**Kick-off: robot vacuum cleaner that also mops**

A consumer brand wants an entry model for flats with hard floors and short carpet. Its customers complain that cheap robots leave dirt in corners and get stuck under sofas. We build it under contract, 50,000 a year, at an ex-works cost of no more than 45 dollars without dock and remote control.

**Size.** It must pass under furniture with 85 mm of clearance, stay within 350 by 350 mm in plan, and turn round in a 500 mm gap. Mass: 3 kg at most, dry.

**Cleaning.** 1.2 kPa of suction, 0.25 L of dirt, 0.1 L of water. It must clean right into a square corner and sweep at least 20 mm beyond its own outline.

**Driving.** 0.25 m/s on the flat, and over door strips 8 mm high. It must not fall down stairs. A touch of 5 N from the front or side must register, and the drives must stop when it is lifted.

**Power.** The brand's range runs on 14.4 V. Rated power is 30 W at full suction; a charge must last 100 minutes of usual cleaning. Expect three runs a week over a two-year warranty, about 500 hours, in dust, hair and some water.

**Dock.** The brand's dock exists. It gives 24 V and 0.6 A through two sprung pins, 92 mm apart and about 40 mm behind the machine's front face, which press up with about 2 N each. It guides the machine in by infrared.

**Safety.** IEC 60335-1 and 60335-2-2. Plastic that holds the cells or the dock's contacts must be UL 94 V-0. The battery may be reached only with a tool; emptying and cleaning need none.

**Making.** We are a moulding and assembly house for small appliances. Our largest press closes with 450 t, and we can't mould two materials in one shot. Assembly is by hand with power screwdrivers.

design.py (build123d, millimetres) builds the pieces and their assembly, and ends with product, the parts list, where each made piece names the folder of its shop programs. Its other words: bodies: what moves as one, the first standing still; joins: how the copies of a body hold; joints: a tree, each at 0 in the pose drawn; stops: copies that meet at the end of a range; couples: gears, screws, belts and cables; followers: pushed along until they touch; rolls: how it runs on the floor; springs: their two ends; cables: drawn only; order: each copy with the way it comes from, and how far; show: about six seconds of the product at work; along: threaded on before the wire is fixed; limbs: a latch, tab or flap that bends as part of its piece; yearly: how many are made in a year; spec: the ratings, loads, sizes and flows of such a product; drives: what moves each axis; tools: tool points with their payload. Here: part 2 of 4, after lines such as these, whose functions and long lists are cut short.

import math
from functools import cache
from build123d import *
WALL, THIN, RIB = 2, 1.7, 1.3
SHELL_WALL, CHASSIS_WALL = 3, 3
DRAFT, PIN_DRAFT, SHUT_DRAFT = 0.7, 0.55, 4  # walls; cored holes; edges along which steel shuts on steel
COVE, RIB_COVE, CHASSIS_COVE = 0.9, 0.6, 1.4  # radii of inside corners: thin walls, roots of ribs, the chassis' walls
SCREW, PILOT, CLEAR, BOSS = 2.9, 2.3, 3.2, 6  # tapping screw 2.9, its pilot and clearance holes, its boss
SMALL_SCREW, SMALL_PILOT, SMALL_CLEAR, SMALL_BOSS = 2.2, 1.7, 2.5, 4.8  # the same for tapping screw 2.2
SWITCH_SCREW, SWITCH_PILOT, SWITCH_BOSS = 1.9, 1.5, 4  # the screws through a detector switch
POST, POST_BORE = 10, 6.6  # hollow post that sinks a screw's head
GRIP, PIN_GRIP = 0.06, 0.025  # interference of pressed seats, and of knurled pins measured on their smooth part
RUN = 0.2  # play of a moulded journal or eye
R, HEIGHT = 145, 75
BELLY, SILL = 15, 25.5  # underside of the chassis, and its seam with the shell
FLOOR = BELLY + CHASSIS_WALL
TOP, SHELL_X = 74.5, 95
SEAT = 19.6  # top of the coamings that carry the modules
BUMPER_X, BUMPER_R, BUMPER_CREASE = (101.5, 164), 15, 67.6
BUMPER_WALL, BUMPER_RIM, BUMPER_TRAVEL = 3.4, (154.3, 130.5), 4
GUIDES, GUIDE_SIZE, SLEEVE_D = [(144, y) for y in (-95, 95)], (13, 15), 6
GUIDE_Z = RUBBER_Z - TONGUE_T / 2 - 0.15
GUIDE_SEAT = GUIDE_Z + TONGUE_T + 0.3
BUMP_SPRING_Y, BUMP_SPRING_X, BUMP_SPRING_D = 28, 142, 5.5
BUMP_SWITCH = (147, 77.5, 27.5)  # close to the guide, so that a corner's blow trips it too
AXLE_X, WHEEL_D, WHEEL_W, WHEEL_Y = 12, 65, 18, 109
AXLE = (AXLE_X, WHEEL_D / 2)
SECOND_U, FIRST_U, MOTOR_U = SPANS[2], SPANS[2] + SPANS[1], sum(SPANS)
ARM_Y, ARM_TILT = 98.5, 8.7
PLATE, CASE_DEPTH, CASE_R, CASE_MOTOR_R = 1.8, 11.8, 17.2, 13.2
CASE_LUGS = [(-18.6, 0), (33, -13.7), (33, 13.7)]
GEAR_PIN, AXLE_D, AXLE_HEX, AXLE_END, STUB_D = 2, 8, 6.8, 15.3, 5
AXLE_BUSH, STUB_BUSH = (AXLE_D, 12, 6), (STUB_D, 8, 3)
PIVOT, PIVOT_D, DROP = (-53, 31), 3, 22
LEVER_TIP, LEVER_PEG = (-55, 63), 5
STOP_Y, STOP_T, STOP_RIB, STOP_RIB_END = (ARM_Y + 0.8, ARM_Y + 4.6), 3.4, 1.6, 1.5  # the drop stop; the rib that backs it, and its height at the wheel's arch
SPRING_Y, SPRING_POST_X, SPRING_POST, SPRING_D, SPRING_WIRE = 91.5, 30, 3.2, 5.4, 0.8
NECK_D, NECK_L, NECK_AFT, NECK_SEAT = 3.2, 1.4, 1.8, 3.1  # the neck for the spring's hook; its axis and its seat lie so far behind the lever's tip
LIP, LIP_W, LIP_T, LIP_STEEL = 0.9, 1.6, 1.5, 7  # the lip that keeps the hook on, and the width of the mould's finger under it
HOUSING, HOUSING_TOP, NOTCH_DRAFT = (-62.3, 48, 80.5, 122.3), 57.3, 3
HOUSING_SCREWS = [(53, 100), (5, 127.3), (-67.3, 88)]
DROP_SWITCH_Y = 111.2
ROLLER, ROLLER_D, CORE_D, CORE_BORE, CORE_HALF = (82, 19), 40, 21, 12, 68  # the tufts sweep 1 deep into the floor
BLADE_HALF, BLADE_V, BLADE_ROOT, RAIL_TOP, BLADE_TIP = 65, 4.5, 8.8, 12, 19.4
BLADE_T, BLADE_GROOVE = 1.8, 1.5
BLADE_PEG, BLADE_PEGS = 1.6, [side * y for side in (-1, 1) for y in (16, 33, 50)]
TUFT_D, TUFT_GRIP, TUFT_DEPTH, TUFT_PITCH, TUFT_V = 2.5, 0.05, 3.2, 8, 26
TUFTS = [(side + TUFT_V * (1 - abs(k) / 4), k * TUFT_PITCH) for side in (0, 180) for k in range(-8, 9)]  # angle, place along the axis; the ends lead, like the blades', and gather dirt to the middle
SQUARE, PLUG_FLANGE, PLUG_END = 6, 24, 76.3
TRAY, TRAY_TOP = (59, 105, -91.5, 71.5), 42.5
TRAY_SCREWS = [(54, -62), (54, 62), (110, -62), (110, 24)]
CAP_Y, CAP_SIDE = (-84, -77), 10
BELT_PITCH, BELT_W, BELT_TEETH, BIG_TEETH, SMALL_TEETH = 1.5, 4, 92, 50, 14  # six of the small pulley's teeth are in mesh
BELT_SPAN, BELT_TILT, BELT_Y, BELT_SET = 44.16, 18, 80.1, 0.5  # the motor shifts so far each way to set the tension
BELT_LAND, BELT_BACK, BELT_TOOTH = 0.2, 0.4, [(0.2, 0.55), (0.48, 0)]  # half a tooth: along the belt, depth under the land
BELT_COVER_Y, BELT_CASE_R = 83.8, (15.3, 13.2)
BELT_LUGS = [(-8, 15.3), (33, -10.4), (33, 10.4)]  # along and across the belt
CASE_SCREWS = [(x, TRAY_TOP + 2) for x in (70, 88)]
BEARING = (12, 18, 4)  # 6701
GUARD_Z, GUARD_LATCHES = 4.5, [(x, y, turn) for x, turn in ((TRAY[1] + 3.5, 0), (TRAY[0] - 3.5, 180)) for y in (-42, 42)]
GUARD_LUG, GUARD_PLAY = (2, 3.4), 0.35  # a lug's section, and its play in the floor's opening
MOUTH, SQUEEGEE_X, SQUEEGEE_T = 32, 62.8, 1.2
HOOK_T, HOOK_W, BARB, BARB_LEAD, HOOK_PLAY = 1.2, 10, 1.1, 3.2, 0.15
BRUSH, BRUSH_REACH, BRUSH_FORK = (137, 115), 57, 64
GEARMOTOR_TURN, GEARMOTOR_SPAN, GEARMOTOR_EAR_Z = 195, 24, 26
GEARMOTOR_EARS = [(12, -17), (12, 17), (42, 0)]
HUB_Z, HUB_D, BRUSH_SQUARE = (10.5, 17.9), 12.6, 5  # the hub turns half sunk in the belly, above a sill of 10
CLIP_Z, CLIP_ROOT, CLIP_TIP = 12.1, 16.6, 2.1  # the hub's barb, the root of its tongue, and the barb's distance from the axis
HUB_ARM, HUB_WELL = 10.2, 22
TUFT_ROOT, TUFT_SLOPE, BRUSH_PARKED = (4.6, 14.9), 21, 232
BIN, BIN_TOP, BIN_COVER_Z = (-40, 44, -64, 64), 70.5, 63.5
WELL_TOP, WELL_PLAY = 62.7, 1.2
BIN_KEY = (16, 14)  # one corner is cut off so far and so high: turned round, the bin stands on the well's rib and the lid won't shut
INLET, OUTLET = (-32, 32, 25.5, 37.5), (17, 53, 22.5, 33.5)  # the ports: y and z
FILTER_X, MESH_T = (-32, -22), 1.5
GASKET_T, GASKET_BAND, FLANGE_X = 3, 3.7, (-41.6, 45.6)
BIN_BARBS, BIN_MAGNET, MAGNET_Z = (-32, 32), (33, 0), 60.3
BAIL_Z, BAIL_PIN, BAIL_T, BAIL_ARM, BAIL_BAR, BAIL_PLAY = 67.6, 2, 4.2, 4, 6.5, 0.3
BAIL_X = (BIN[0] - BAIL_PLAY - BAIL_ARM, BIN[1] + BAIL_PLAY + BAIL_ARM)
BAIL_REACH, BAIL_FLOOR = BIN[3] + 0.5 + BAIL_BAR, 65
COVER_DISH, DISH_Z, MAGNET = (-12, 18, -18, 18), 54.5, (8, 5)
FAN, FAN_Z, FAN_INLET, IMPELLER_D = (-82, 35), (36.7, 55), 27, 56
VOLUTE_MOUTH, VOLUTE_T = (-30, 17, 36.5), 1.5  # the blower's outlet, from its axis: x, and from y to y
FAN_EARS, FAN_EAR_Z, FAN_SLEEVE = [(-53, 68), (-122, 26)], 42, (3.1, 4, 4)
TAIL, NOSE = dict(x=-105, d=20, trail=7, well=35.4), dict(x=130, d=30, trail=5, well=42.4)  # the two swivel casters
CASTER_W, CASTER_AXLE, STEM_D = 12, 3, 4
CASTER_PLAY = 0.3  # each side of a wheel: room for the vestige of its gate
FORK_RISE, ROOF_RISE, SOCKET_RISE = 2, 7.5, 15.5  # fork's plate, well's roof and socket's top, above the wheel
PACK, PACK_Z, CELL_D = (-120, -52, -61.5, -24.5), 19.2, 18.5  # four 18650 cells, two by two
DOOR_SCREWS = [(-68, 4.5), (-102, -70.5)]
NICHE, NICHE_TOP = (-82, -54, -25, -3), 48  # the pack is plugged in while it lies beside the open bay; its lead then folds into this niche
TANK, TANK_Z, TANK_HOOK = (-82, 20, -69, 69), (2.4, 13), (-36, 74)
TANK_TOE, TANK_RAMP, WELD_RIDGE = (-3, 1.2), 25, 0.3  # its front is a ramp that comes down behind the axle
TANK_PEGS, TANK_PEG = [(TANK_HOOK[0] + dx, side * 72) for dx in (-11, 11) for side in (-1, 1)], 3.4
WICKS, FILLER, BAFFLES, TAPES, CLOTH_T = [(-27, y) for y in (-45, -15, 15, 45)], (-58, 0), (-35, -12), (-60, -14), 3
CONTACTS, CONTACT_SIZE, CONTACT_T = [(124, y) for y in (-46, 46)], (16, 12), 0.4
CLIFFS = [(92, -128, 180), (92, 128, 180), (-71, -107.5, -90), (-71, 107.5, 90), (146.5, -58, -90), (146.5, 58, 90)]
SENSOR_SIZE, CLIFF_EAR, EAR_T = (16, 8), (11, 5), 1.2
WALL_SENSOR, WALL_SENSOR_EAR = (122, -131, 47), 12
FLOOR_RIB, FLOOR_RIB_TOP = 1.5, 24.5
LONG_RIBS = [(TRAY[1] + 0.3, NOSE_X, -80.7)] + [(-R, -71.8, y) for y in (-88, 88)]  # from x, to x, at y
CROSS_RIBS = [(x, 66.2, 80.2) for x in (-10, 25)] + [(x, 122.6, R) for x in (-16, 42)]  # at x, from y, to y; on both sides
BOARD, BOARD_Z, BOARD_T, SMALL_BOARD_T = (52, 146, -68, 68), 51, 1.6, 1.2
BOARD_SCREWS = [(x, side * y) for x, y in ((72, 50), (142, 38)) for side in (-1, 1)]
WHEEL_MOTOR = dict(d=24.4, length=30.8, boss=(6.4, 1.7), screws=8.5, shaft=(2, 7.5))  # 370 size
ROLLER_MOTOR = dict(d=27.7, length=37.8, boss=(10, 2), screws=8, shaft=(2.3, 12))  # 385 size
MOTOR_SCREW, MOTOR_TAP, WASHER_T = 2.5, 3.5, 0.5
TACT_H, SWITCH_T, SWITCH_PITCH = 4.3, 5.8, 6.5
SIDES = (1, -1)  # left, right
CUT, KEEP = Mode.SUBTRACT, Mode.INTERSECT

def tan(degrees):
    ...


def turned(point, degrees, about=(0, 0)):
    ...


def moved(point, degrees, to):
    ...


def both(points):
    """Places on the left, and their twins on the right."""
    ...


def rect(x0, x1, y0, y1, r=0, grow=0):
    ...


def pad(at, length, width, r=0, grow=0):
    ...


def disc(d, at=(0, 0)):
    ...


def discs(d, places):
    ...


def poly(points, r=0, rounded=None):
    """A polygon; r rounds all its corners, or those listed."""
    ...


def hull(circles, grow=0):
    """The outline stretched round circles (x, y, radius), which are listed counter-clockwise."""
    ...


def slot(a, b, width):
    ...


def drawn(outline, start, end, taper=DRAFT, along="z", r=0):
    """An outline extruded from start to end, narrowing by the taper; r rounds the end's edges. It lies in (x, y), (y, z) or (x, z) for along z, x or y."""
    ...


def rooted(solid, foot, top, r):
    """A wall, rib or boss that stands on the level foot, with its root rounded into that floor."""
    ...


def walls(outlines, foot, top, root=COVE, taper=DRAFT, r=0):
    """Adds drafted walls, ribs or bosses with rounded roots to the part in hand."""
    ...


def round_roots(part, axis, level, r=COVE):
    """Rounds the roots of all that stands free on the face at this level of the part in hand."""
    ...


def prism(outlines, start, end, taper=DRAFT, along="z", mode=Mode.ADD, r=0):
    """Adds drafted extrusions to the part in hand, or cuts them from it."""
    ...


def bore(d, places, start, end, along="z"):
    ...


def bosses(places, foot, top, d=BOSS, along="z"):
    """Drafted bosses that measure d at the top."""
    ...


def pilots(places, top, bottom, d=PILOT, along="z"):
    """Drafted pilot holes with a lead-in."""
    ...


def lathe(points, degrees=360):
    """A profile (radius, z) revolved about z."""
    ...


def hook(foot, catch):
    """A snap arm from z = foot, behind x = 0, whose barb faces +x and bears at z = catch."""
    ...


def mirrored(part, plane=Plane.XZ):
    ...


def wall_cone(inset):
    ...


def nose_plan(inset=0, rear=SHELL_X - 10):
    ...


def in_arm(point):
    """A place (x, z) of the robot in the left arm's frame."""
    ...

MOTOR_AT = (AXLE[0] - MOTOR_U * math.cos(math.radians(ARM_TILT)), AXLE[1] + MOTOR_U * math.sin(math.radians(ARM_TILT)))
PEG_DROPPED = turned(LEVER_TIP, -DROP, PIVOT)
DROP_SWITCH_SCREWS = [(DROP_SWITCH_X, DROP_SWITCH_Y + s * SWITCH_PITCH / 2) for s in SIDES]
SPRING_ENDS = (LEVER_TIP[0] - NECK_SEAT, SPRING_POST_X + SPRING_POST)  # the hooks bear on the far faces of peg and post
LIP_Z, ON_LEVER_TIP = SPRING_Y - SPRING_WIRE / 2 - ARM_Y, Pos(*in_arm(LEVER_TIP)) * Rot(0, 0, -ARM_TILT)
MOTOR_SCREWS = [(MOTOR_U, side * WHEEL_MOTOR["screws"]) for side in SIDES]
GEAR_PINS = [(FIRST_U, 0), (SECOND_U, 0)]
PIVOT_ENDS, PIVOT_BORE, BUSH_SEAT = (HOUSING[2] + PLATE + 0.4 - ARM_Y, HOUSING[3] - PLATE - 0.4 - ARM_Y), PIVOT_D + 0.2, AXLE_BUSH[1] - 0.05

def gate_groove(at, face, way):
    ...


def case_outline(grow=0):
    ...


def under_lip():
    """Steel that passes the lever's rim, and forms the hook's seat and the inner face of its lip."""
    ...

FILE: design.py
@cache
def make_left_arm(drilled=True):
    """Swing arm and gear case. The pivot's bore and the bush's seat are cored with draft, then drilled and reamed."""
    pivot, tip, boss = in_arm(PIVOT), in_arm(LEVER_TIP), AXLE_BUSH[2] - PLATE
    inner, outer = PIVOT_ENDS
    with BuildPart() as p:
        prism(case_outline(), 0, -CASE_DEPTH)
        prism(hull([(*pivot, 4.6), (*tip, 3.2), (MOTOR_U + 2, 0, 10)]), 0, -3)  # spring lever
        prism(case_outline(-THIN), -CASE_DEPTH, -PLATE, mode=CUT, r=COVE)
        prism(discs(6.3, MOTOR_SCREWS), -PLATE - COVE, -PLATE, mode=CUT)  # seats of the washers
        bosses(CASE_LUGS, -PLATE, -CASE_DEPTH, SMALL_BOSS)
        pilots(CASE_LUGS, -CASE_DEPTH, -PLATE - 1, SMALL_PILOT)
        walls(disc(AXLE_BUSH[1] + 4.1), 0, boss)
        prism(disc(PIVOT_D + 3.6, pivot), 0, inner)
        walls(disc(PIVOT_D + 3.6, pivot), 0, outer)
        walls(disc(LEVER_PEG, tip), 0, DROP_SWITCH_Y - 2.2 - ARM_Y, RIB_COVE, PIN_DRAFT)  # meets the stop and the drop switch
        round_roots(p, Axis.Z, -3)
        # The spring's peg: a shoulder, the neck for the hook, and its lip
        walls(disc(LEVER_PEG, tip), -3, LIP_Z + NECK_L, RIB_COVE, PIN_DRAFT)
        prism(ON_LEVER_TIP * disc(NECK_D, (NECK_AFT, 0)), -3, LIP_Z - LIP_T, PIN_DRAFT)
        prism(ON_LEVER_TIP * rect(NECK_AFT, NECK_SEAT + LIP, -LIP_W / 2, LIP_W / 2, 0.3), LIP_Z, LIP_Z - LIP_T)
        add(under_lip(), mode=CUT)
        if drilled:
            bore(PIVOT_BORE, [pivot], inner, outer)
            bore(BUSH_SEAT, [(0, 0)], -PLATE, boss)
        else:
            for end in PIVOT_ENDS:
                prism(disc(PIVOT_D, pivot), end, 0, mode=CUT)
            prism(disc(BUSH_SEAT - 0.4), boss, -PLATE, mode=CUT)
        prism(disc(AXLE_BUSH[1] + 0.9), boss, boss - 0.8, 45, mode=CUT)
        bore(GEAR_PIN - PIN_GRIP, GEAR_PINS, -PLATE, 0)
        add(gate_groove((FIRST_U, 0), -PLATE, 1), mode=CUT)
        bore(WHEEL_MOTOR["boss"][0] + 0.1, [(MOTOR_U, 0)], -PLATE, 0)
        bore(MOTOR_SCREW + 0.3, MOTOR_SCREWS, -PLATE, 0)
    return p.part


@cache
def make_right_arm(drilled=True):
    return mirrored(make_left_arm(drilled))


@cache
def make_gear_cover():
    face = -CASE_DEPTH - THIN
    with BuildPart() as p:
        prism(case_outline(1.2), 1.2 - CASE_DEPTH, face, 2)
        prism(case_outline(0.05), 1.2 - CASE_DEPTH, -CASE_DEPTH, 2, mode=CUT)  # laps the case
        bosses(GEAR_PINS, face, face - 1.6, 4.8)
        bosses([(0, 0)], face, face - 2.2, STUB_BUSH[1] + 3.4)
        bore(GEAR_PIN + 0.1, GEAR_PINS, -CASE_DEPTH, face - 0.6)
        add(gate_groove((SECOND_U, 0), -CASE_DEPTH, -1), mode=CUT)
        bore(STUB_BUSH[1] - GRIP, [(0, 0)], -CASE_DEPTH, -CASE_DEPTH - STUB_BUSH[2])
        bore(STUB_D + 0.6, [(0, 0)], -CASE_DEPTH, face - 3)
        bore(SMALL_CLEAR, CASE_LUGS, -CASE_DEPTH, face)
    return p.part


def motor_notch():
    """Clears the motor, up and dropped; its edges and its outer face lean, for the steel that shuts there."""
    r, low, high = WHEEL_MOTOR["d"] / 2 + 0.6, SEAT - 1, MOTOR_AT[1] + WHEEL_MOTOR["d"] / 2 + 0.9
    edge = lambda motor, way, z: (motor[0] + way * (r + (motor[1] - z) * tan(NOTCH_DRAFT)), z)
    dropped = turned(MOTOR_AT, -DROP, PIVOT)
    side = poly([edge(MOTOR_AT, -1, low), edge(dropped, 1, low), edge(dropped, 1, high), edge(MOTOR_AT, -1, high)], 9, (2, 3))
    return drawn(side, HOUSING[3] - 3, R, 0, "y") & drawn(rect(-R, R, 0, HOUSING[3] + 2), low, HEIGHT, NOTCH_DRAFT)


def wheel_arch(inset):
    x0, x1, y0, y1 = HOUSING
    arch = (drawn(disc(WHEEL_D + 6.6 - 2 * inset, AXLE), y0, y1 + 1, 0, "y") & drawn(rect(x0, x1, ARM_Y - 1.9, y1, 0, -inset), SEAT - inset, HEIGHT)).solid()
    return arch.fillet(COVE + PLATE - inset, arch.edges().filter_by(GeomType.LINE, reverse=True))


@cache
def make_left_housing():
    x0, x1, y0, y1 = HOUSING
    roof = HOUSING_TOP - PLATE
    with BuildPart() as p:
        prism(rect(*HOUSING, 3.3), SEAT, HOUSING_TOP, r=COVE + PLATE)
        add(wheel_arch(0) & drawn(rect(*HOUSING, 0, 1), roof - 2 * COVE, HEIGHT, 0))
        for x, y in HOUSING_SCREWS:
            prism(slot((x, y), (min(max(x, x0 + 4), x1 - 4), min(y, y1 - 4)), BOSS + 1.6), SEAT, SEAT + WALL)
        bosses(HOUSING_SCREWS, SEAT, SEAT + 9)
        prism(rect(*HOUSING, 1.5, -PLATE), SEAT, roof, mode=CUT, r=COVE)
        add(wheel_arch(PLATE) & drawn(rect(*HOUSING), roof - 2 * COVE, HEIGHT, 0), mode=CUT)
        pilots(HOUSING_SCREWS, SEAT, SEAT + 9)
        add(motor_notch(), mode=CUT)
        # The lever's way through the roof, and its two stops; a rib leads the drop stop's blow into the wheel's arch
        ways = [rect(x0 + 3.2, PEG_DROPPED[0] - 3, SPRING_Y - 5, DROP_SWITCH_Y - 1.4), rect(x0 + 3.2, MOTOR_AT[0] + 6, ARM_Y - 3.6, ARM_Y + 0.6)]
        stop, stop_top, rib_y, rib_end = PEG_DROPPED[0] + LEVER_PEG / 2 - 0.05, PEG_DROPPED[1] + 2.2, sum(STOP_Y) / 2, AXLE_X - WHEEL_D / 3
        walls(rect(stop - 0.05, stop + STOP_T, *STOP_Y), HOUSING_TOP, stop_top, RIB_COVE)
        rib = rooted(drawn(rect(stop + STOP_T / 2, rib_end, rib_y - STOP_RIB / 2, rib_y + STOP_RIB / 2), HOUSING_TOP, stop_top), HOUSING_TOP, stop_top, RIB_COVE)
        slope = poly([(stop, HOUSING_TOP), (rib_end, HOUSING_TOP), (rib_end, HOUSING_TOP + STOP_RIB_END), (stop, stop_top)])
        add((rib & drawn(slope, *STOP_Y, 0, "y")) - wheel_arch(PLATE))
        prism(ways, roof, HOUSING_TOP + RIB_COVE, 0, mode=CUT)
        case_top = AXLE[1] + CASE_R / math.cos(math.radians(ARM_TILT)) + 0.8 * tan(ARM_TILT)
        prism(pad((AXLE_X, ARM_Y - 5.6), 1.75, 6), roof, case_top - 0.03)
        # Spring post with a rib each way, and the switch's bosses
        prism(pad((SPRING_POST_X + SPRING_POST / 2, SPRING_Y), SPRING_POST, SPRING_POST, 1.2), HOUSING_TOP, LEVER_TIP[1] + 3.5)
        for end, top in ((SPRING_POST_X - 9, LEVER_TIP[1] - SPRING_D / 2 - 0.3), (x1 - 4, LEVER_TIP[1] - 1)):
            walls(rect(SPRING_POST_X + SPRING_POST / 2, end, SPRING_Y - 0.8, SPRING_Y + 0.8), HOUSING_TOP, top, RIB_COVE)
        bosses(DROP_SWITCH_SCREWS, roof, HOUSING_TOP - 4.3, SWITCH_BOSS)
        pilots(DROP_SWITCH_SCREWS, HOUSING_TOP, HOUSING_TOP - 4.3, SWITCH_PILOT)
        bore(PIVOT_D - PIN_GRIP, [PIVOT], y0 - 1, y1 + 1, "y")
    return p.part


@cache
def make_right_housing():
    return mirrored(make_left_housing())


def coil(outside, wire, length):
    with BuildPart() as p:
        prism(disc(outside), 0, length, 0)
        bore(outside - 2 * wire, [(0, 0)], 0, length)
    return p.part


WHEEL_SPRING = dict(wire=SPRING_WIRE, outer=SPRING_D, active_coils=70, free_length=71, initial_tension=5, fitted_length=SPRING_ENDS[1] - SPRING_ENDS[0], ends="hooks")
BUMPER_SPRING = dict(wire=0.4, outer=BUMP_SPRING_D, active_coils=12, free_length=25, fitted_length=BUMPER_X[1] - BUMPER_WALL - BUMP_SPRING_X, ends="closed")


@cache
def make_wheel_spring():
    return coil(WHEEL_SPRING["outer"], WHEEL_SPRING["wire"], WHEEL_SPRING["fitted_length"])


@cache
def make_bumper_spring():
    return coil(BUMPER_SPRING["outer"], BUMPER_SPRING["wire"], BUMPER_SPRING["fitted_length"])


# ======================================================================== Roller, belt drive and guard
def on_belt(along, across=0):
    """A place (x, z) of the robot, from the roller's axis toward its motor."""
    return moved((along, across), BELT_TILT, ROLLER)


def hood(inset):
    x0, x1, y0, y1 = TRAY
    low, high, lean = SEAT - inset, TRAY_TOP - inset, inset + (TRAY_TOP - SEAT) * tan(DRAFT)
    side = poly([(x0 + inset, low), (x1 - inset, low), (x1 - lean, high), (x0 + lean, high)], 19.5 - inset, (2,))
    body = (drawn(rect(x0 - 5, x1 + 5, y0 + inset, y1 + 10), low, HEIGHT) & drawn(side, y0 - 1, y1 + inset, 0, "y")).solid()
    body = body.fillet(1.5 * COVE + WALL - inset, [body.edges().filter_by(Axis.Y).group_by(Axis.Z)[-1].sort_by(Axis.X)[0]])
    return body.fillet(COVE + WALL - inset, body.faces().sort_by(Axis.Y)[0].edges().sort_by(Axis.Z)[1:])


def duct_hole():
    return rect(*INLET, 3.5, 1.4)


@cache
def make_roller_tray():
    x0, x1, y0, y1 = TRAY
    posts = [at for at in BOARD_SCREWS if at[0] < x1]
    with BuildPart() as p:
        add(hood(0))
        for x, z in CASE_SCREWS:
            add(drawn(hull([(x, z - 6, 2.9), (x, z, 2.7)]), y1 - 10, y1, 0, "y") & drawn(rect(x0, x1, y1 - 10, y1 + 5), z - 6, z + 4))
        for x, y in TRAY_SCREWS:
            prism(slot((x, y), (min(max(x, x0 + 4), x1 - 4), y), BOSS + 1.6), SEAT, SEAT + WALL)
        bosses(TRAY_SCREWS, SEAT, SEAT + 9)
        bosses(posts, TRAY_TOP, BOARD_Z)
        add(hood(WALL), mode=CUT)
        # Saddle for the idle cap
        saddle = drawn(rect(x0, x1, CAP_Y[1] - 3.6, CAP_Y[1] - 1.4), TRAY_TOP, SEAT) & hood(WALL / 2)
        add(saddle - drawn(pad((ROLLER[0], CAP_Y[1]), CAP_SIDE + 0.4, 12), SEAT - 1, ROLLER[1] + CAP_SIDE / 2))
        room, root = hood(WALL).shell(), lambda at: abs(at.Y - (CAP_Y[1] - 2.5)) < 1.2 and at.Z > SEAT + 0.1
        fillet([edge for edge in p.edges() if root(edge @ 0.5) and room.distance_to(edge @ 0.5) < 0.01], RIB_COVE)
        pilots(TRAY_SCREWS, SEAT, SEAT + 9)
        pilots(posts, BOARD_Z, TRAY_TOP)
        pilots(CASE_SCREWS, y1, y1 - 8.8, SMALL_PILOT, "y")
        prism(duct_hole(), x0 - 1, x0 + WALL + 1, 0, "x", CUT)
    return p.part


def belt_outline(grow=0):
    return hull([(*ROLLER, BELT_CASE_R[0]), (*on_belt(BELT_SPAN), BELT_CASE_R[1])], grow)


BELT_SCREWS = [on_belt(*at) for at in BELT_LUGS]
ROLLER_MOTOR_SCREWS = [on_belt(BELT_SPAN, side * ROLLER_MOTOR["screws"]) for side in SIDES]
BEARING_Y = TRAY[3] + 0.9


@cache
def make_belt_case():
    y, face = TRAY[3], TRAY[3] + WALL
    with BuildPart() as p:
        prism(belt_outline(), y, BELT_COVER_Y, along="y")
        prism(rect(TRAY[0], TRAY[1], SEAT + 0.2, CASE_SCREWS[0][1] + 3.2, 3), y, face, along="y")  # closes the tray's end
        prism(belt_outline(-THIN), BELT_COVER_Y, face, along="y", mode=CUT, r=COVE)
        seats = [slot(*[on_belt(BELT_SPAN + way * BELT_SET, side * ROLLER_MOTOR["screws"]) for way in SIDES], 6.3) for side in SIDES]
        prism(seats, face + COVE, face, along="y", mode=CUT)  # for the washers
        bosses(BELT_SCREWS, face, BELT_COVER_Y, SMALL_BOSS, "y")
        pilots(BELT_SCREWS, BELT_COVER_Y, face + 1, SMALL_PILOT, "y")
        bosses([ROLLER], face, BEARING_Y + BEARING[2], BEARING[1] + 3.6, "y")
        round_roots(p, Axis.Y, face, RIB_COVE)
        bore(BEARING[1] - GRIP, [ROLLER], BEARING_Y, BELT_Y, "y")
        prism(disc(BEARING[1] + 0.55, ROLLER), BEARING_Y + BEARING[2], BEARING_Y + BEARING[2] - 1.3, 15, "y", CUT)
        prism(disc(BEARING[1] - 1.8, ROLLER), BEARING_Y, y, 5, "y", CUT)
        holes = [(0, ROLLER_MOTOR["boss"][0] + RUN)] + [(side * ROLLER_MOTOR["screws"], MOTOR_SCREW + 0.3) for side in SIDES]
        prism([slot(on_belt(BELT_SPAN - BELT_SET, across), on_belt(BELT_SPAN + BELT_SET, across), d) for across, d in holes], y, face, 0, "y", CUT)
        bore(SMALL_CLEAR, CASE_SCREWS, y, face, "y")
    return p.part


@cache
def make_belt_cover():
    y, face = BELT_COVER_Y, BELT_COVER_Y + THIN
    with BuildPart() as p:
        prism([belt_outline(), disc(SMALL_BOSS + 1, BELT_SCREWS[0])], y, face, 2, "y")
        bosses([ROLLER], face, y + 5, 11, "y")
        bore(8 - GRIP, [ROLLER], y, y + 4, "y")
        bore(5, [ROLLER], y, y + 5, "y")  # the shoulder keeps the bush in
        bore(SMALL_CLEAR, BELT_SCREWS, y, face, "y")
    return p.part


PULLEY_R = [n * BELT_PITCH / math.tau for n in (BIG_TEETH, SMALL_TEETH)]
PULLEY_FLANGE, PULLEY_END = BELT_Y - BELT_W / 2 - 0.3, BELT_Y + BELT_W / 2 + 0.6
BELT_LEAN = math.asin((PULLEY_R[0] - PULLEY_R[1]) / BELT_SPAN)
BELT_RUN, BELT_WRAP = BELT_SPAN * math.cos(BELT_LEAN), PULLEY_R[1] * (math.pi - 2 * BELT_LEAN)


def belt_point(s, out):
    """The point s along the belt from the top of the large pulley, out from the pitch line."""
    (big, small), a = PULLEY_R, BELT_LEAN
    if s < BELT_RUN:
        return (big + out) * math.sin(a) + s * math.cos(a), (big + out) * math.cos(a) - s * math.sin(a)
    if (s := s - BELT_RUN) < BELT_WRAP:
        return moved((small + out, 0), math.degrees(math.pi / 2 - a - s / small), (BELT_SPAN, 0))
    if (s := s - BELT_WRAP) < BELT_RUN:
        return BELT_SPAN + (small + out) * math.sin(a) - s * math.cos(a), -(small + out) * math.cos(a) - s * math.sin(a)
    return turned((big + out, 0), math.degrees(a - math.pi / 2 - (s - BELT_RUN) / big))


def belt_teeth(first, count, play=0):
    """Corners of a row of teeth, as (along, out)."""
    half = [(along + play, -BELT_LAND - depth - play * bool(depth)) for along, depth in BELT_TOOTH]
    return [(first + k * BELT_PITCH + along, out) for k in range(count) for along, out in [(-a, o) for a, o in half[::-1]] + half]


def pulley_teeth(which, count):
    """The grooves lie under the belt's teeth."""
    r = PULLEY_R[which]
    start, angle = ((2 * BELT_RUN + BELT_WRAP, BELT_LEAN - math.pi / 2), (BELT_RUN, math.pi / 2 - BELT_LEAN))[which]
    return poly([turned((r + out, 0), BELT_TILT + math.degrees(angle - s / r)) for s, out in belt_teeth((BELT_PITCH / 2 - start) % BELT_PITCH, count, 0.04)])


@cache
def make_large_pulley():
    y, flange, end = TRAY[3] + 0.1, PULLEY_FLANGE, PULLEY_END
    with BuildPart() as p:
        prism(disc(BEARING[0] + GRIP / 2), y, BEARING_Y + BEARING[2], 0, "y")
        prism(disc(BEARING[0] + 1.4), BEARING_Y + BEARING[2], flange - 0.9, 0, "y")
        prism(disc(2 * PULLEY_R[0] + 2), flange - 0.9, flange, 0, "y")
        prism(pulley_teeth(0, BIG_TEETH), flange, end, 0, "y")
        prism(disc(2 * PULLEY_R[0] - 5), end, flange + 0.7, 2, "y", CUT)
        bosses([(0, 0)], flange, BELT_COVER_Y - 0.3, 5.2, "y")
        prism(disc(4 - RUN), flange, BELT_COVER_Y + 3.6, 0, "y")
        prism(pad((0, 0), SQUARE + 0.3, SQUARE + 0.3), y, PLUG_END + 0.3, along="y", mode=CUT)
        prism(pad((0, 0), SQUARE + 1.2, SQUARE + 1.2), y, y + 0.5, 45, "y", CUT)
        prism(disc(2), PLUG_END, BELT_COVER_Y - 1, along="y", mode=CUT)
    return p.part


def blade_x(y):
    return BLADE_V * (2 * abs(y) / BLADE_HALF - 1)


def chevron(width, half=BLADE_HALF):
    """A blade's V, seen from the blade's tip."""
    line = [(blade_x(y), y) for y in (-half, 0, half)]
    return poly([(x + width / 2, y) for x, y in line] + [(x - width / 2, y) for x, y in line[::-1]])


def tuft_place(angle, y):
    """Its z points out of the roller's core."""
    return Pos(0, y, 0) * Rot(0, 90 - angle, 0)


def core_bore(side):
    return drawn(disc(CORE_BORE), side * CORE_HALF, 0, PIN_DRAFT, "y")


@cache
def make_roller_core(drilled=True):
    rail = drawn(chevron(4.6, BLADE_HALF + 1.2), RAIL_TOP - 4.7, RAIL_TOP, 2)
    groove = drawn(chevron(BLADE_GROOVE, BLADE_HALF + 0.1), BLADE_ROOT, RAIL_TOP, 0)
    r, bottom = TUFT_D / 2, CORE_D / 2 - TUFT_DEPTH
    hole = lathe([(0, bottom - r / tan(59)), (r, bottom), (r, CORE_D), (0, CORE_D)])  # blind, for a stapled tuft
    with BuildPart() as p:
        prism(disc(CORE_D), -CORE_HALF, CORE_HALF, 0, "y")
        with Locations(Rot(0, 0, 0), Rot(0, 180, 0)):
            add(rail)
            add(groove, mode=CUT)
            prism(discs(BLADE_PEG + 0.2, [(blade_x(y), y) for y in BLADE_PEGS]), RAIL_TOP, 2, PIN_DRAFT, mode=CUT)
        add([core_bore(side) for side in SIDES], mode=CUT)
        if drilled:
            with Locations(*[tuft_place(*at) for at in TUFTS]):
                add(hole, mode=CUT)
    return p.part


@cache
def make_roller_blade():
    """Barbed pegs go through the core's wall and catch in its bore."""
    with BuildPart() as p:
        prism(chevron(BLADE_T), BLADE_ROOT, RAIL_TOP, 0)
        prism(chevron(BLADE_T), RAIL_TOP, BLADE_TIP, 3)
        for y in BLADE_PEGS:
            at, r = (blade_x(y), y), CORE_BORE / 2 - (CORE_HALF - abs(y)) * tan(PIN_DRAFT)
            catch = math.sqrt(r**2 - (abs(at[0]) + 1) ** 2)
            prism(disc(BLADE_PEG, at), BLADE_ROOT, catch, 0)
            prism(disc(BLADE_PEG + 0.9, at), catch, catch - 1.6, 22)
    return p.part


@cache
def make_roller_plug():
    """Closes an end of the core; its square drives, or its hole takes the idle pin."""
    face = CORE_HALF + THIN
    with BuildPart() as p:
        prism(disc(PLUG_FLANGE), CORE_HALF, face, 2, "y")
        prism(disc(CORE_BORE - 0.06), CORE_HALF, CORE_HALF - 7, PIN_DRAFT, "y")
        prism(disc(CORE_BORE - 3.6), CORE_HALF - 7, CORE_HALF, 2, "y", CUT)
        prism(pad((0, 0), SQUARE + 0.1, SQUARE + 0.1), face, PLUG_END, along="y")
        chamfer(p.edges().group_by(Axis.Y)[-1], 0.5)
        bore(3 - PIN_GRIP, [(0, 0)], CORE_HALF, PLUG_END, "y")
    return p.part


@cache
def make_idle_cap():
    y0, y1 = CAP_Y
    with BuildPart() as p:
        prism(pad((0, 0), CAP_SIDE + 0.04, CAP_SIDE + 0.04, 2.5), y1, y0, along="y")
        bore(6 - GRIP, [(0, 0)], y1, y1 - 4, "y")
        bore(3.6, [(0, 0)], y1, y0, "y")
    return p.part


@cache
def make_felt_washer():
    with BuildPart() as p:
        prism(disc(PLUG_FLANGE - 3), 0, 1.5, 0)
        prism(pad((0, 0), SQUARE, SQUARE, 0.5), 0, 1.5, 0, mode=CUT)
    return p.part


GUARD_TOP = GUARD_Z + WALL


def guard_hooks():
    return [Pos(x, y) * Rot(0, 0, turn) for x, y, turn in GUARD_LATCHES]


@cache
def make_roller_guard():
    x, (x0, x1, y0, y1) = ROLLER[0], TRAY
    half, cap = GUARD_LATCHES[0][0] - x - (FLOOR + HOOK_PLAY - GUARD_TOP) * tan(DRAFT), ROLLER[1] - CAP_SIDE / 2
    with BuildPart() as p:
        prism(rect(x - half, x + half, y0 - 1, y1 - 0.5, 3), GUARD_TOP, GUARD_Z, 0)
        chamfer(p.edges().group_by(Axis.Z)[0], 1.3)
        walls(rect(x0 - 0.6, x1 + 0.6, y0 - 0.2, y1 - 2, 1), GUARD_TOP, BELLY, RIB_COVE)
        prism(rect(x0 + 1.2, x1 - 1.2, y0 + 1.4, y1 + 5), BELLY, GUARD_TOP, mode=CUT, r=COVE)
        prism(pad((x, 0), MOUTH, 2 * BLADE_HALF + 3.4, 2), GUARD_TOP, GUARD_Z, 0, mode=CUT)
        prism(pad((SQUEEGEE_X, 0), SQUEEGEE_T + 0.1, 2 * BLADE_HALF + 0.6), GUARD_TOP, GUARD_Z, 0, mode=CUT)
        prism(pad((x, CAP_Y[1] - 2.5), CAP_SIDE, 1.8), GUARD_TOP, cap)  # carries the idle cap
        prism(pad((x, CAP_Y[0] - 1.1), CAP_SIDE, 2), GUARD_TOP, cap + 3)  # and keeps the roller in its socket
        # A lug at each corner enters the floor's opening and takes a snag's push off the hooks
        (thick, wide), inset = GUARD_LUG, WALL + GUARD_PLAY
        for edge, way in ((x0, 1), (x1, -1)):
            for y in (y0 + inset + wide / 2, y1 - 2.1 - wide / 2):
                prism(rect(edge + way * 0.5, edge + way * (inset + thick + 0.2), y - wide / 2, y + wide / 2), GUARD_TOP, BELLY)
                lug = pad((edge + way * (inset + thick / 2), y), thick, wide - 0.3)
                prism(lug, BELLY, FLOOR, 0)
                prism(lug, FLOOR, FLOOR + 1, 25)
        with Locations(*guard_hooks()):
            add(hook(GUARD_TOP, FLOOR + HOOK_PLAY))
    return p.part


# Half its section: lip, barb, neck and head
SQUEEGEE_HALF = [(SQUEEGEE_T / 2, 0), (SQUEEGEE_T / 2, GUARD_Z - 1.5), (1.1, GUARD_Z), (SQUEEGEE_T / 2, GUARD_Z), (SQUEEGEE_T / 2, GUARD_TOP), (1.5, GUARD_TOP), (1.5, GUARD_TOP + 1.3)]
SQUEEGEE = SQUEEGEE_HALF + [(-x, z) for x, z in SQUEEGEE_HALF[::-1]]


@cache
def make_squeegee():
    with BuildPart() as p:
        prism(poly(SQUEEGEE), -BLADE_HALF, BLADE_HALF, 0, "y")
    return p.part


# ======================================================================== Side brushes
def brush_tuft_place(side):
    """Its z points along the tuft, from the root."""
    return Rot(0, 0, side * BRUSH_FORK / 2) * Pos(TUFT_ROOT[0], 0, TUFT_ROOT[1]) * Rot(0, 90 + TUFT_SLOPE, 0)


@cache
def make_brush_hub(drilled=True):
    """Pushed on and pulled off by hand: a tongue's barb, with a ramp each way, snaps into the shaft's groove."""
    low, high = HUB_Z
    with BuildPart() as p:
        prism(disc(HUB_D), low, high, 2)
        arm = drawn(rect(3, HUB_ARM, -2.25, 2.25), low, high) & drawn(poly([(0, low), (HUB_ARM, low), (HUB_ARM, high - 2.6), (4.5, high - 0.4), (0, high - 0.4)]), -3, 3, 0, "y")
        with Locations(*[Rot(0, 0, side * BRUSH_FORK / 2) for side in SIDES]):
            add(arm)
        prism(rect(-4.6, -2.3, -2.3, 2.3), low, CLIP_ROOT, mode=CUT)  # room for the tongue
        walls(rect(-3.65, -2, -1.5, 1.5), CLIP_ROOT, low, RIB_COVE)
        prism(pad((0, 0), BRUSH_SQUARE + 0.3, BRUSH_SQUARE + 0.3), high, CLIP_Z - 0.1, mode=CUT)
        prism(pad((0, 0), BRUSH_SQUARE + 0.3, BRUSH_SQUARE + 0.3), low, CLIP_Z, mode=CUT)
        prism(poly([(-CLIP_TIP - 0.8, CLIP_Z - 1), (-CLIP_TIP, CLIP_Z - 0.2), (-CLIP_TIP, CLIP_Z + 0.2), (-CLIP_TIP - 0.8, CLIP_Z + 1)]), -1.4, 1.4, 0, "y")
        if drilled:
            with Locations(*map(brush_tuft_place, SIDES)):
                bore(TUFT_D, [(0, 0)], 0, 12)
    return p.part


# ======================================================================== Bin and ducts
def bin_body(inset):
    return drawn(rect(*BIN, 5 - inset, -inset), BIN_TOP, FLOOR + inset, r=COVE if inset else 0)


def bin_key(grow):
    """What is cut off the front right corner."""
    x, y, leg = BIN[1] + 8, BIN[2] - 8, BIN_KEY[0] + 16 + grow * math.sqrt(2)
    return drawn(poly([(x, y), (x, y + leg), (x - leg, y)]), FLOOR - 1, FLOOR + BIN_KEY[1] + grow)


def bin_half(z):
    """Half width inside the bin."""
    return BIN[3] - PLATE - (BIN_TOP - z) * tan(DRAFT)


BIN_FLOOR, FILTER_TOP, BIN_GATE = FLOOR + PLATE, BIN_COVER_Z - 0.7 * GASKET_T, (sum(BIN[:2]) / 2, 0)


def bin_openings(port):
    """In one wall: the port, the cover's catches and the handle's eye."""
    return [rect(*port, 2), disc(BAIL_PIN + RUN, (0, BAIL_Z))] + [pad((y, BIN_COVER_Z + WALL / 2), 10.4, WALL + 0.2) for y in BIN_BARBS]


@cache
def make_bin():
    x0, x1, y0, y1 = BIN
    with BuildPart() as p:
        add(bin_body(0))
        chamfer(p.edges().group_by(Axis.Z)[0], 1.2)
        add([bin_key(0), bin_body(PLATE) - bin_key(PLATE)], mode=CUT)
        # Ribs that guide filter and mesh
        for x in (FILTER_X[0] - 1.2, FILTER_X[1] + MESH_T + 1.2):
            prism([rect(x - 1.2, x + 1.2, side * (y1 - 6), side * (y1 - 1)) for side in SIDES], BIN_FLOOR, FILTER_TOP, PIN_DRAFT)
            walls(rect(x - 0.7, x + 0.7, y0 + 5, y1 - 5), BIN_FLOOR, BIN_FLOOR + 2.5, 0.45)
        for x, way, port in ((x1, -1, INLET), (x0, 1, OUTLET)):
            prism(bin_openings(port), x - way, x + way * 3, 0, "x", CUT)
    return p.part


BARB_TIP = BIN_COVER_Z + 1.2

@cache
def make_bin_cover():
    """Pulled out by the bar in its finger dish; its barbs have a ramp each way."""
    x0, x1, y0, y1 = BIN
    z, top, inset = BIN_COVER_Z, BIN_COVER_Z + WALL, PLATE + 0.2
    with BuildPart() as p:
        prism(rect(*BIN, 5 - inset, -inset), top, z, 0)
        for x, way in ((x0 + inset, -1), (x1 - inset, 1)):
            barb = poly([(x - way, z), (x - way * 0.1, z), (x + way * 0.8, BARB_TIP - 0.2), (x + way * 0.8, BARB_TIP), (x, top), (x - way, top)])
            for y in BIN_BARBS:
                prism(barb, y - 5, y + 5, 0, "y")
        walls(pad((FILTER_X[1] + MESH_T + 0.9, 0), RIB, 2 * (y1 - 6.5)), z, z - 5, RIB_COVE, 2)
        walls(rect(*COVER_DISH, 2 + THIN, THIN), z, DISH_Z - THIN, COVE, 2, COVE + THIN)
        prism([rect(*COVER_DISH[:2], side * 0.8, side * COVER_DISH[3], 2) for side in SIDES], top, DISH_Z, 1.5, mode=CUT, r=COVE)
        walls(disc(MAGNET[0] + 2 * THIN + 0.1, BIN_MAGNET), z, MAGNET_Z - THIN, RIB_COVE)
        prism(disc(MAGNET[0] + 0.2, BIN_MAGNET), top, MAGNET_Z, PIN_DRAFT, mode=CUT)
    return p.part


@cache
def make_cover_seal():
    """Foam, squeezed by 30% against the bin's wall and onto the filter."""
    x0, x1, y0, y1 = BIN
    with BuildPart() as p:
        prism(rect(*BIN, 6.1 - PLATE, 1.1 - PLATE), 0, GASKET_T, 0)
        prism(rect(FILTER_X[1] + MESH_T, x1 - 4.7, y0 + 4.7, y1 - 4.7, 1), 0, GASKET_T, 0, mode=CUT)
    return p.part


@cache
def make_bin_handle():
    """Swings on two pins in the bin's walls. It lies round the outside of the bin, so that the cover lifts straight out."""
    (x0, x1), half = BAIL_X, BAIL_T / 2
    with BuildPart() as p:
        for face in (half, -half):
            prism(poly([(x0, -3), (x1, -3), (x1, BAIL_REACH), (x0, BAIL_REACH)], 9, (2, 3)), 0, face)
            prism(rect(x0 + BAIL_ARM, x1 - BAIL_ARM, -20, BAIL_REACH - BAIL_BAR, 4.5), 0, face, -DRAFT, mode=CUT)
        prism(slot((0, 0), (2 * BAIL_REACH, 0), 2 * half), x0 - 1, x1 + 1, 0, "x", KEEP)
        bore(BAIL_PIN - PIN_GRIP, [(0, 0)], x0 - 1, x1 + 1, "x")
    return p.part


FLAP, FLAP_ROOT = (INLET[0] - 2.5, INLET[1] + 2.5, INLET[2] - 2.5, INLET[3] + 12), INLET[3] + 5  # it is glued on above its root


@cache
def make_bin_flap():
    with BuildPart() as p:
        prism(rect(*FLAP, 2), 0, 0.5, 0)
    return p.part


def gasket(port):
    with BuildPart() as p:
        prism(rect(*port, 4, GASKET_BAND), 0, GASKET_T, 0)
        prism(rect(*port, 2), 0, GASKET_T, 0, mode=CUT)
    return p.part


@cache
def make_inlet_gasket():
    return gasket(INLET)


@cache
def make_outlet_gasket():
    return gasket(OUTLET)


@cache
def make_fan_gasket():
    with BuildPart() as p:
        prism(disc(FAN_INLET + 8), 0, GASKET_T, 0)
        bore(FAN_INLET, [(0, 0)], 0, GASKET_T)
    return p.part


def port_flange(port, grow=0):
    """The plate that closes a notch of the bin well."""
    y0, y1, low = port[0] - 4.5 - grow, port[1] + 4.5 + grow, max(port[2] - 5.5, FLOOR)
    top = WELL_TOP + 10 * grow
    lean = (top - low) * tan(DRAFT)
    return poly([(y0, low), (y1, low), (y1 + lean, top), (y0 - lean, top)])


@cache
def make_suction_duct():
    x, end = FLANGE_X[1], TRAY[0] + WALL
    with BuildPart() as p:
        prism(port_flange(INLET), x, x + THIN, 0, "x")
        prism(rect(*INLET, 4.5, 2.4), x + THIN, TRAY[0], along="x")
        round_roots(p, Axis.X, x + THIN)
        prism(rect(*INLET, 3.5, 1.35), TRAY[0], end, along="x")  # spigot
        prism(rect(*INLET, 2), end, x, along="x", mode=CUT)
    return p.part


def fan_duct_body(inset):
    x, (fx, fy), r = FLANGE_X[0] - THIN + 2 * inset, FAN, (OUTLET[1] - OUTLET[0]) / 2 + 1.6 - inset
    tube, plan = drawn(rect(*OUTLET, 3.6 - inset, 1.6 - inset), x, fx - r - 1, along="x"), hull([(fx, fy, r - 0.3), (0, fy, r + 4)])
    body = (tube & drawn(plan, FLOOR, WELL_TOP, 0)).solid()
    return body.fillet(COVE if inset else 2, [edge for edge in body.edges() if edge.center().X < fx])


def fan_socket(top=WELL_TOP):
    return drawn(disc(FAN_INLET + 0.4, FAN), OUTLET[3] - 2, top, 0)


@cache
def make_fan_duct():
    x = FLANGE_X[0]
    with BuildPart() as p:
        prism(port_flange(OUTLET), x, x - THIN, 0, "x")
        add(fan_duct_body(0))
        round_roots(p, Axis.X, x - THIN)
        add(fan_duct_body(1.6), mode=CUT)
        add(fan_socket(), mode=CUT)
    return p.part


EXHAUST_DUCT = (8, 78, 31.8, 61.7)  # y and z
EXHAUST_STEP = (FAN_EARS[1][0] - 6.3, 32, 47)  # x, and the slope from y to y
BLOWER_MOUTH = (FAN[1] + VOLUTE_MOUTH[1] + VOLUTE_T, FAN[1] + VOLUTE_MOUTH[2] - VOLUTE_T, FAN_Z[0] + VOLUTE_T, FAN_Z[1] - VOLUTE_T)
EXHAUST_X = FAN[0] + VOLUTE_MOUTH[0] - 0.7 * GASKET_T


def exhaust_body(inset):
    """Its front steps back round the blower's rear ear."""
    low, near = EXHAUST_STEP[0] - inset, EXHAUST_X - inset
    plan = poly([(-R, 0), (low, 0), (low, EXHAUST_STEP[1] + inset / 2), (near, EXHAUST_STEP[2] + inset / 2), (near, R), (-R, R)], 4, (2, 3))
    tube = drawn(rect(*EXHAUST_DUCT, 3.2 - inset, -inset), -R, EXHAUST_X + 1, along="x")
    body = (tube & drawn(plan, SILL, HEIGHT, 0)).solid()
    return body.fillet(COVE if inset else 2, [edge for edge in body.edges() if edge.center().X > low - 0.1 and tube.shell().distance_to(edge @ 0.5) < 0.01])


@cache
def make_exhaust_duct():
    """A hood on the back of the rear frame: it leads the blower's air to the frame's slots, and keeps it out of the body."""
    with BuildPart() as p:
        add(exhaust_body(0))
        add(wall_cone(SHELL_WALL + 1.5), mode=KEEP)
        add(exhaust_body(THIN), mode=CUT)
        prism(rect(*BLOWER_MOUTH, 2), EXHAUST_X - THIN, EXHAUST_X, 0, "x", CUT)
    return p.part


@cache
def make_exhaust_gasket():
    return gasket(BLOWER_MOUTH)


# ======================================================================== Casters, battery door, tank and contacts
def caster_fork(x, d, trail, well):
    z, axle = d + FORK_RISE, (-trail, d / 2)
    with BuildPart() as p:
        prism(disc(well - 3.4), z, z + WALL, 2)
        bosses([(0, 0)], z + WALL, d + ROOF_RISE, STEM_D + 4)
        cheek = drawn(hull([(*axle, 4), (-1, z + 3, d / 4 + 6)]), -20, 20, 0, "y")
        add([cheek & drawn(rect(-20, 20, side * (CASTER_W / 2 + CASTER_PLAY), side * (CASTER_W / 2 + 3.4)), z, 2) for side in SIDES])
        bore(STEM_D - GRIP, [(0, 0)], z, d + ROOF_RISE)
        bore(CASTER_AXLE - GRIP, [axle], -20, 20, "y")
    return p.part


def caster_wheel(d):
    r, half = d / 2, CASTER_W / 2
    with BuildPart() as p:
        with BuildSketch(Plane.XZ) as section:
            with BuildLine():
                ThreePointArc((r - 1.2, -half), (r, 0), (r - 1.2, half))
                Polyline((r - 1.2, half), (r - 2.8, half), (r - 3, 1), (3.6, 1), (3.4, half), (1.6, half), (1.6, -half), (3.4, -half), (3.6, -1), (r - 3, -1), (r - 2.8, -half), (r - 1.2, -half))
            make_face()
            fillet([v for v in section.vertices() if abs(v.Y) < half - 1], 1.1)  # the web's roots
        revolve(axis=Axis.Z)
    return p.part


@cache
def make_caster_fork():
    return caster_fork(**TAIL)


@cache
def make_nose_fork():
    return caster_fork(**NOSE)


@cache
def make_caster_wheel():
    return caster_wheel(TAIL["d"])


@cache
def make_nose_wheel():
    return caster_wheel(NOSE["d"])


STEM_HEAD, STEM_GROOVE, STEM_END = (7, 1.5), (3.2, SOCKET_RISE + 0.15, SOCKET_RISE + 0.8), SOCKET_RISE + 2.5


def stem_profile(grooved=True):
    r, (head, high), (groove, z0, z1) = STEM_D / 2, STEM_HEAD, STEM_GROOVE
    return [(0, FORK_RISE - high), (head / 2 - 0.3, FORK_RISE - high), (head / 2, FORK_RISE - high + 0.3), (head / 2, FORK_RISE), (r, FORK_RISE),
            *[(r, z0), (groove / 2, z0), (groove / 2, z1), (r, z1)] * grooved, (r, STEM_END - 0.4), (r - 0.4, STEM_END), (0, STEM_END)]


@cache
def make_caster_stem():
    with BuildPart() as p:
        add(lathe(stem_profile()))
    return p.part


def door_plan(grow):
    """The door over bay and niche, and its two ears."""
    x0, x1, y0, y1 = PACK
    return [rect(*PACK, 4 + grow, 2.4 + grow), rect(*NICHE[:2], y0 + 9, NICHE[3], 4 + grow, 2.4 + grow)] + [slot((x, y), (x, (y0 + y1) / 2), 9.6 + 2 * grow) for x, y in DOOR_SCREWS]


@cache
def make_battery_door():
    with BuildPart() as p:
        prism(door_plan(0), PACK_Z, BELLY)
        prism(door_plan(-RIB), BELLY, PACK_Z - 1.6, mode=CUT)
        bore(CLEAR, DOOR_SCREWS, BELLY, PACK_Z)
    return p.part


@cache
def make_battery_pad():
    x0, x1, y0, y1 = PACK
    with BuildPart() as p:
        prism(rect(x0 + 4, x1 - 4, y0 + 3, y1 - 3, 3), 0, 3, 0)
    return p.part


def tank_plan(grow=0, x1=TANK[1]):
    x0, _, y0, y1 = TANK
    return hull([(x0 + 30, y0 + 30, 30), (x1 - 10, y0 + 10, 10), (x1 - 10, y1 - 10, 10), (x0 + 30, y1 - 30, 30)], grow)


def tank_ramp(inset=0):
    """All that lies under the tank's sloping front."""
    x, z = TANK_TOE[0], TANK_TOE[1] + inset / math.cos(math.radians(TANK_RAMP))
    return drawn(poly([(x + run, z + run * tan(TANK_RAMP)) for run in (-20, 60)] + [(x + run, -20) for run in (60, -20)]), -R, R, 0, "y")


def tank_hooks():
    return [Pos(TANK_HOOK[0], side * TANK_HOOK[1]) * Rot(0, 0, side * 90) for side in SIDES]


TANK_FLOOR, TANK_SEAM, CLOTH_X = TANK_Z[0] + 1.6, TANK_Z[1] + WELD_RIDGE, TANK_TOE[0] - 1.6
FILLER_SEAT = TANK_SEAM - 0.2


@cache
def make_tank():
    """Holds 0.1 l. Four pegs locate it in the belly, and two hooks hold it up."""
    (low, high), (x, toe) = TANK_Z, TANK_TOE
    with BuildPart() as p:
        prism(tank_plan(), low, high)
        prism(rect(CLOTH_X + 0.3, x + 5, TANK[2] + 0.3, TANK[3] - 0.3), low, toe, 3)  # the ramp's toe shields the cloth's edge
        fillet(p.edges().filter_by(Axis.Y).filter_by_position(Axis.X, CLOTH_X, CLOTH_X + 0.5).sort_by(Axis.Z)[-1], RIB_COVE)
        add(tank_ramp(), mode=CUT)
        prism(pad((TANK_HOOK[0], 0), 3 * HOOK_W, 2 * (TANK_HOOK[1] - (FLOOR + HOOK_PLAY - TANK_FLOOR) * tan(DRAFT))), low, TANK_FLOOR, 0)
        room = (drawn(tank_plan(-THIN), high + 2, TANK_FLOOR) - tank_ramp(THIN)).solid()
        add(room.fillet(COVE, [edge for edge in room.edges() if edge.bounding_box().max.Z < high + 1]), mode=CUT)
        add(drawn(tank_plan(-0.55), high, TANK_SEAM, 45) - drawn(tank_plan(-1.3), high, TANK_SEAM, -45))  # energy director
        walls([pad((x, 0), 1.4, 90) for x in BAFFLES], TANK_FLOOR, high, RIB_COVE)  # baffles, which also carry the top
        prism(discs(TANK_PEG, TANK_PEGS), TANK_FLOOR, FLOOR, PIN_DRAFT)
        prism(discs(TANK_PEG - 0.4, TANK_PEGS), FLOOR, FLOOR + 1.2, 25)
        prism([pad(at, 7, 1.5) for at in TANK_PEGS], TANK_FLOOR, BELLY)  # shoulders, which bear on the belly
        prism([rect(x - 0.75, x + 0.75, y, math.copysign(TANK[3] - 0.8, y)) for x, y in TANK_PEGS], TANK_FLOOR, high - 1)
        walls(discs(7, WICKS), TANK_FLOOR, low + 2.6, RIB_COVE)
        bore(4, WICKS, low, low + 2.6)
        with Locations(*tank_hooks()):
            add(hook(TANK_FLOOR, FLOOR + HOOK_PLAY))
    return p.part


@cache
def make_tank_top():
    """Drawn as it lies on the tank's energy director, which the horn melts down by its height."""
    z, front = TANK_SEAM, TANK[1] - 4
    with BuildPart() as p:
        prism(tank_plan(-0.12), BELLY, z)
        prism(tank_plan(-THIN - 0.1, front), z, z - 1.5, 3)  # locates it for the weld
        prism(tank_plan(-THIN - 1.4, front), z - 1.5, z, 3, mode=CUT)
        nail = (FILLER[0] + 10, FILLER[1])  # the recess leaves room to lift the plug's tab
        prism(slot(FILLER, nail, 17.4), z, z - 2)
        prism(slot(FILLER, nail, 14.4), BELLY, FILLER_SEAT, 3, mode=CUT)
        bore(9, [FILLER], z - 2, BELLY)
    return p.part


@cache
def make_tank_plug():
    """A bead holds it in the filler; its vent lets air in as the water runs out."""
    z = FILLER_SEAT
    with BuildPart() as p:
        prism(hull([(0, 0, 6.9), (10, 0, 3)]), z, z + 1.6, 3)
        add(lathe([(2.5, z), (4.85, z), (4.85, z - 1.8), (5.2, z - 2.2), (4, z - 3.8), (2.6, z - 3.8)]))
        bore(1.3, [(0, 0)], z, z + 1.6)
    return p.part


@cache
def make_wick():
    with BuildPart() as p:
        prism(disc(4.6), 0, 5, 0)
    return p.part


@cache
def make_mop_cloth():
    """Thicker than the room under the tank: its pile is squeezed by a fifth, and so pressed on the floor."""
    with BuildPart() as p:
        prism(tank_plan(0, CLOTH_X), 0, CLOTH_T, 0)
    return p.part


CONTACT_LEG, CONTACT_BEND, CONTACT_FOLD, CONTACT_KNEE = 8, 0.4, 60, 2.9
CONTACT_TIP = moved((CONTACT_LEG - CONTACT_KNEE, 0), 90 - CONTACT_FOLD, ((CONTACT_SIZE[0] + CONTACT_T) / 2, CONTACT_KNEE))


@cache
def make_contact(folded=True):
    """A plate whose two legs go through the floor and are folded outward over it; one takes the lead."""
    (length, width), t = CONTACT_SIZE, CONTACT_T
    x = (length + t) / 2
    half = [(x, -t / 2), (x, CONTACT_KNEE), CONTACT_TIP] if folded else [(x, -t / 2), (x, CONTACT_LEG)]
    with BuildPart() as p:
        with BuildSketch(Plane.XZ):
            with BuildLine():
                FilletPolyline(*[(-a, b) for a, b in half[::-1]], *half, radius=CONTACT_BEND + t / 2)
            trace(line_width=t)
        extrude(amount=width / 2, both=True)
    return p.part


@cache
def make_bumper_sleeve():
    z = GUIDE_Z - WALL
    with BuildPart() as p:
        prism(disc(SLEEVE_D + 2.4), z, z - 1.5, 2)
        prism(disc(SLEEVE_D), z, GUIDE_SEAT, PIN_DRAFT)
        chamfer(p.edges().group_by(Axis.Z)[-1], 0.3)
        bore(CLEAR, [(0, 0)], z - 2, z + 6)
    return p.part


# ======================================================================== Chassis
def posts(places, top, d=POST, inside=POST_BORE, hole=CLEAR):
    """Hollow posts for screws that go in from below."""
    walls(discs(d, places), FLOOR, top)
    prism(discs(inside + 2 * (top - BELLY) * tan(DRAFT) - 0.4, places), BELLY, top - WALL, mode=CUT)
    bore(hole, places, top - WALL, top)


def chassis_plan(inset):
    r = R - 0.3 - inset
    with BuildSketch() as s:
        with BuildLine():
            ThreePointArc((0, r), (-r, 0), (0, -r))
            Polyline((0, -r), (SHELL_X - inset, -r), (SHELL_X - inset, r), (0, r))
        make_face()
    return [s.sketch, nose_plan(inset)]


def floor_ribs():
    half = FLOOR_RIB / 2
    return [rect(x0, x1, y - half, y + half) for x0, x1, y in LONG_RIBS] + [rect(x - half, x + half, side * y0, side * y1) for side in SIDES for x, y0, y1 in CROSS_RIBS]


def gearmotor_ears(side):
    return [moved(at, side * GEARMOTOR_TURN, (BRUSH[0], side * BRUSH[1])) for at in GEARMOTOR_EARS]


def sided(outline, side):
    x0, x1, y0, y1 = outline
    return x0, x1, side * y0, side * y1


WALL_SENSOR_SCREW = (WALL_SENSOR[0] - WALL_SENSOR_EAR, WALL_SENSOR[1])
CLIFF_SCREWS = [moved((-CLIFF_EAR[0], 0), turn, (x, y)) for x, y, turn in CLIFFS]
BUMP_SWITCH_SCREWS = both([(BUMP_SWITCH[0], BUMP_SWITCH[1] + s * SWITCH_PITCH / 2) for s in SIDES])
BAY_TOP, BAY_WALL = PACK_Z + 2 * CELL_D + 2, 2.4
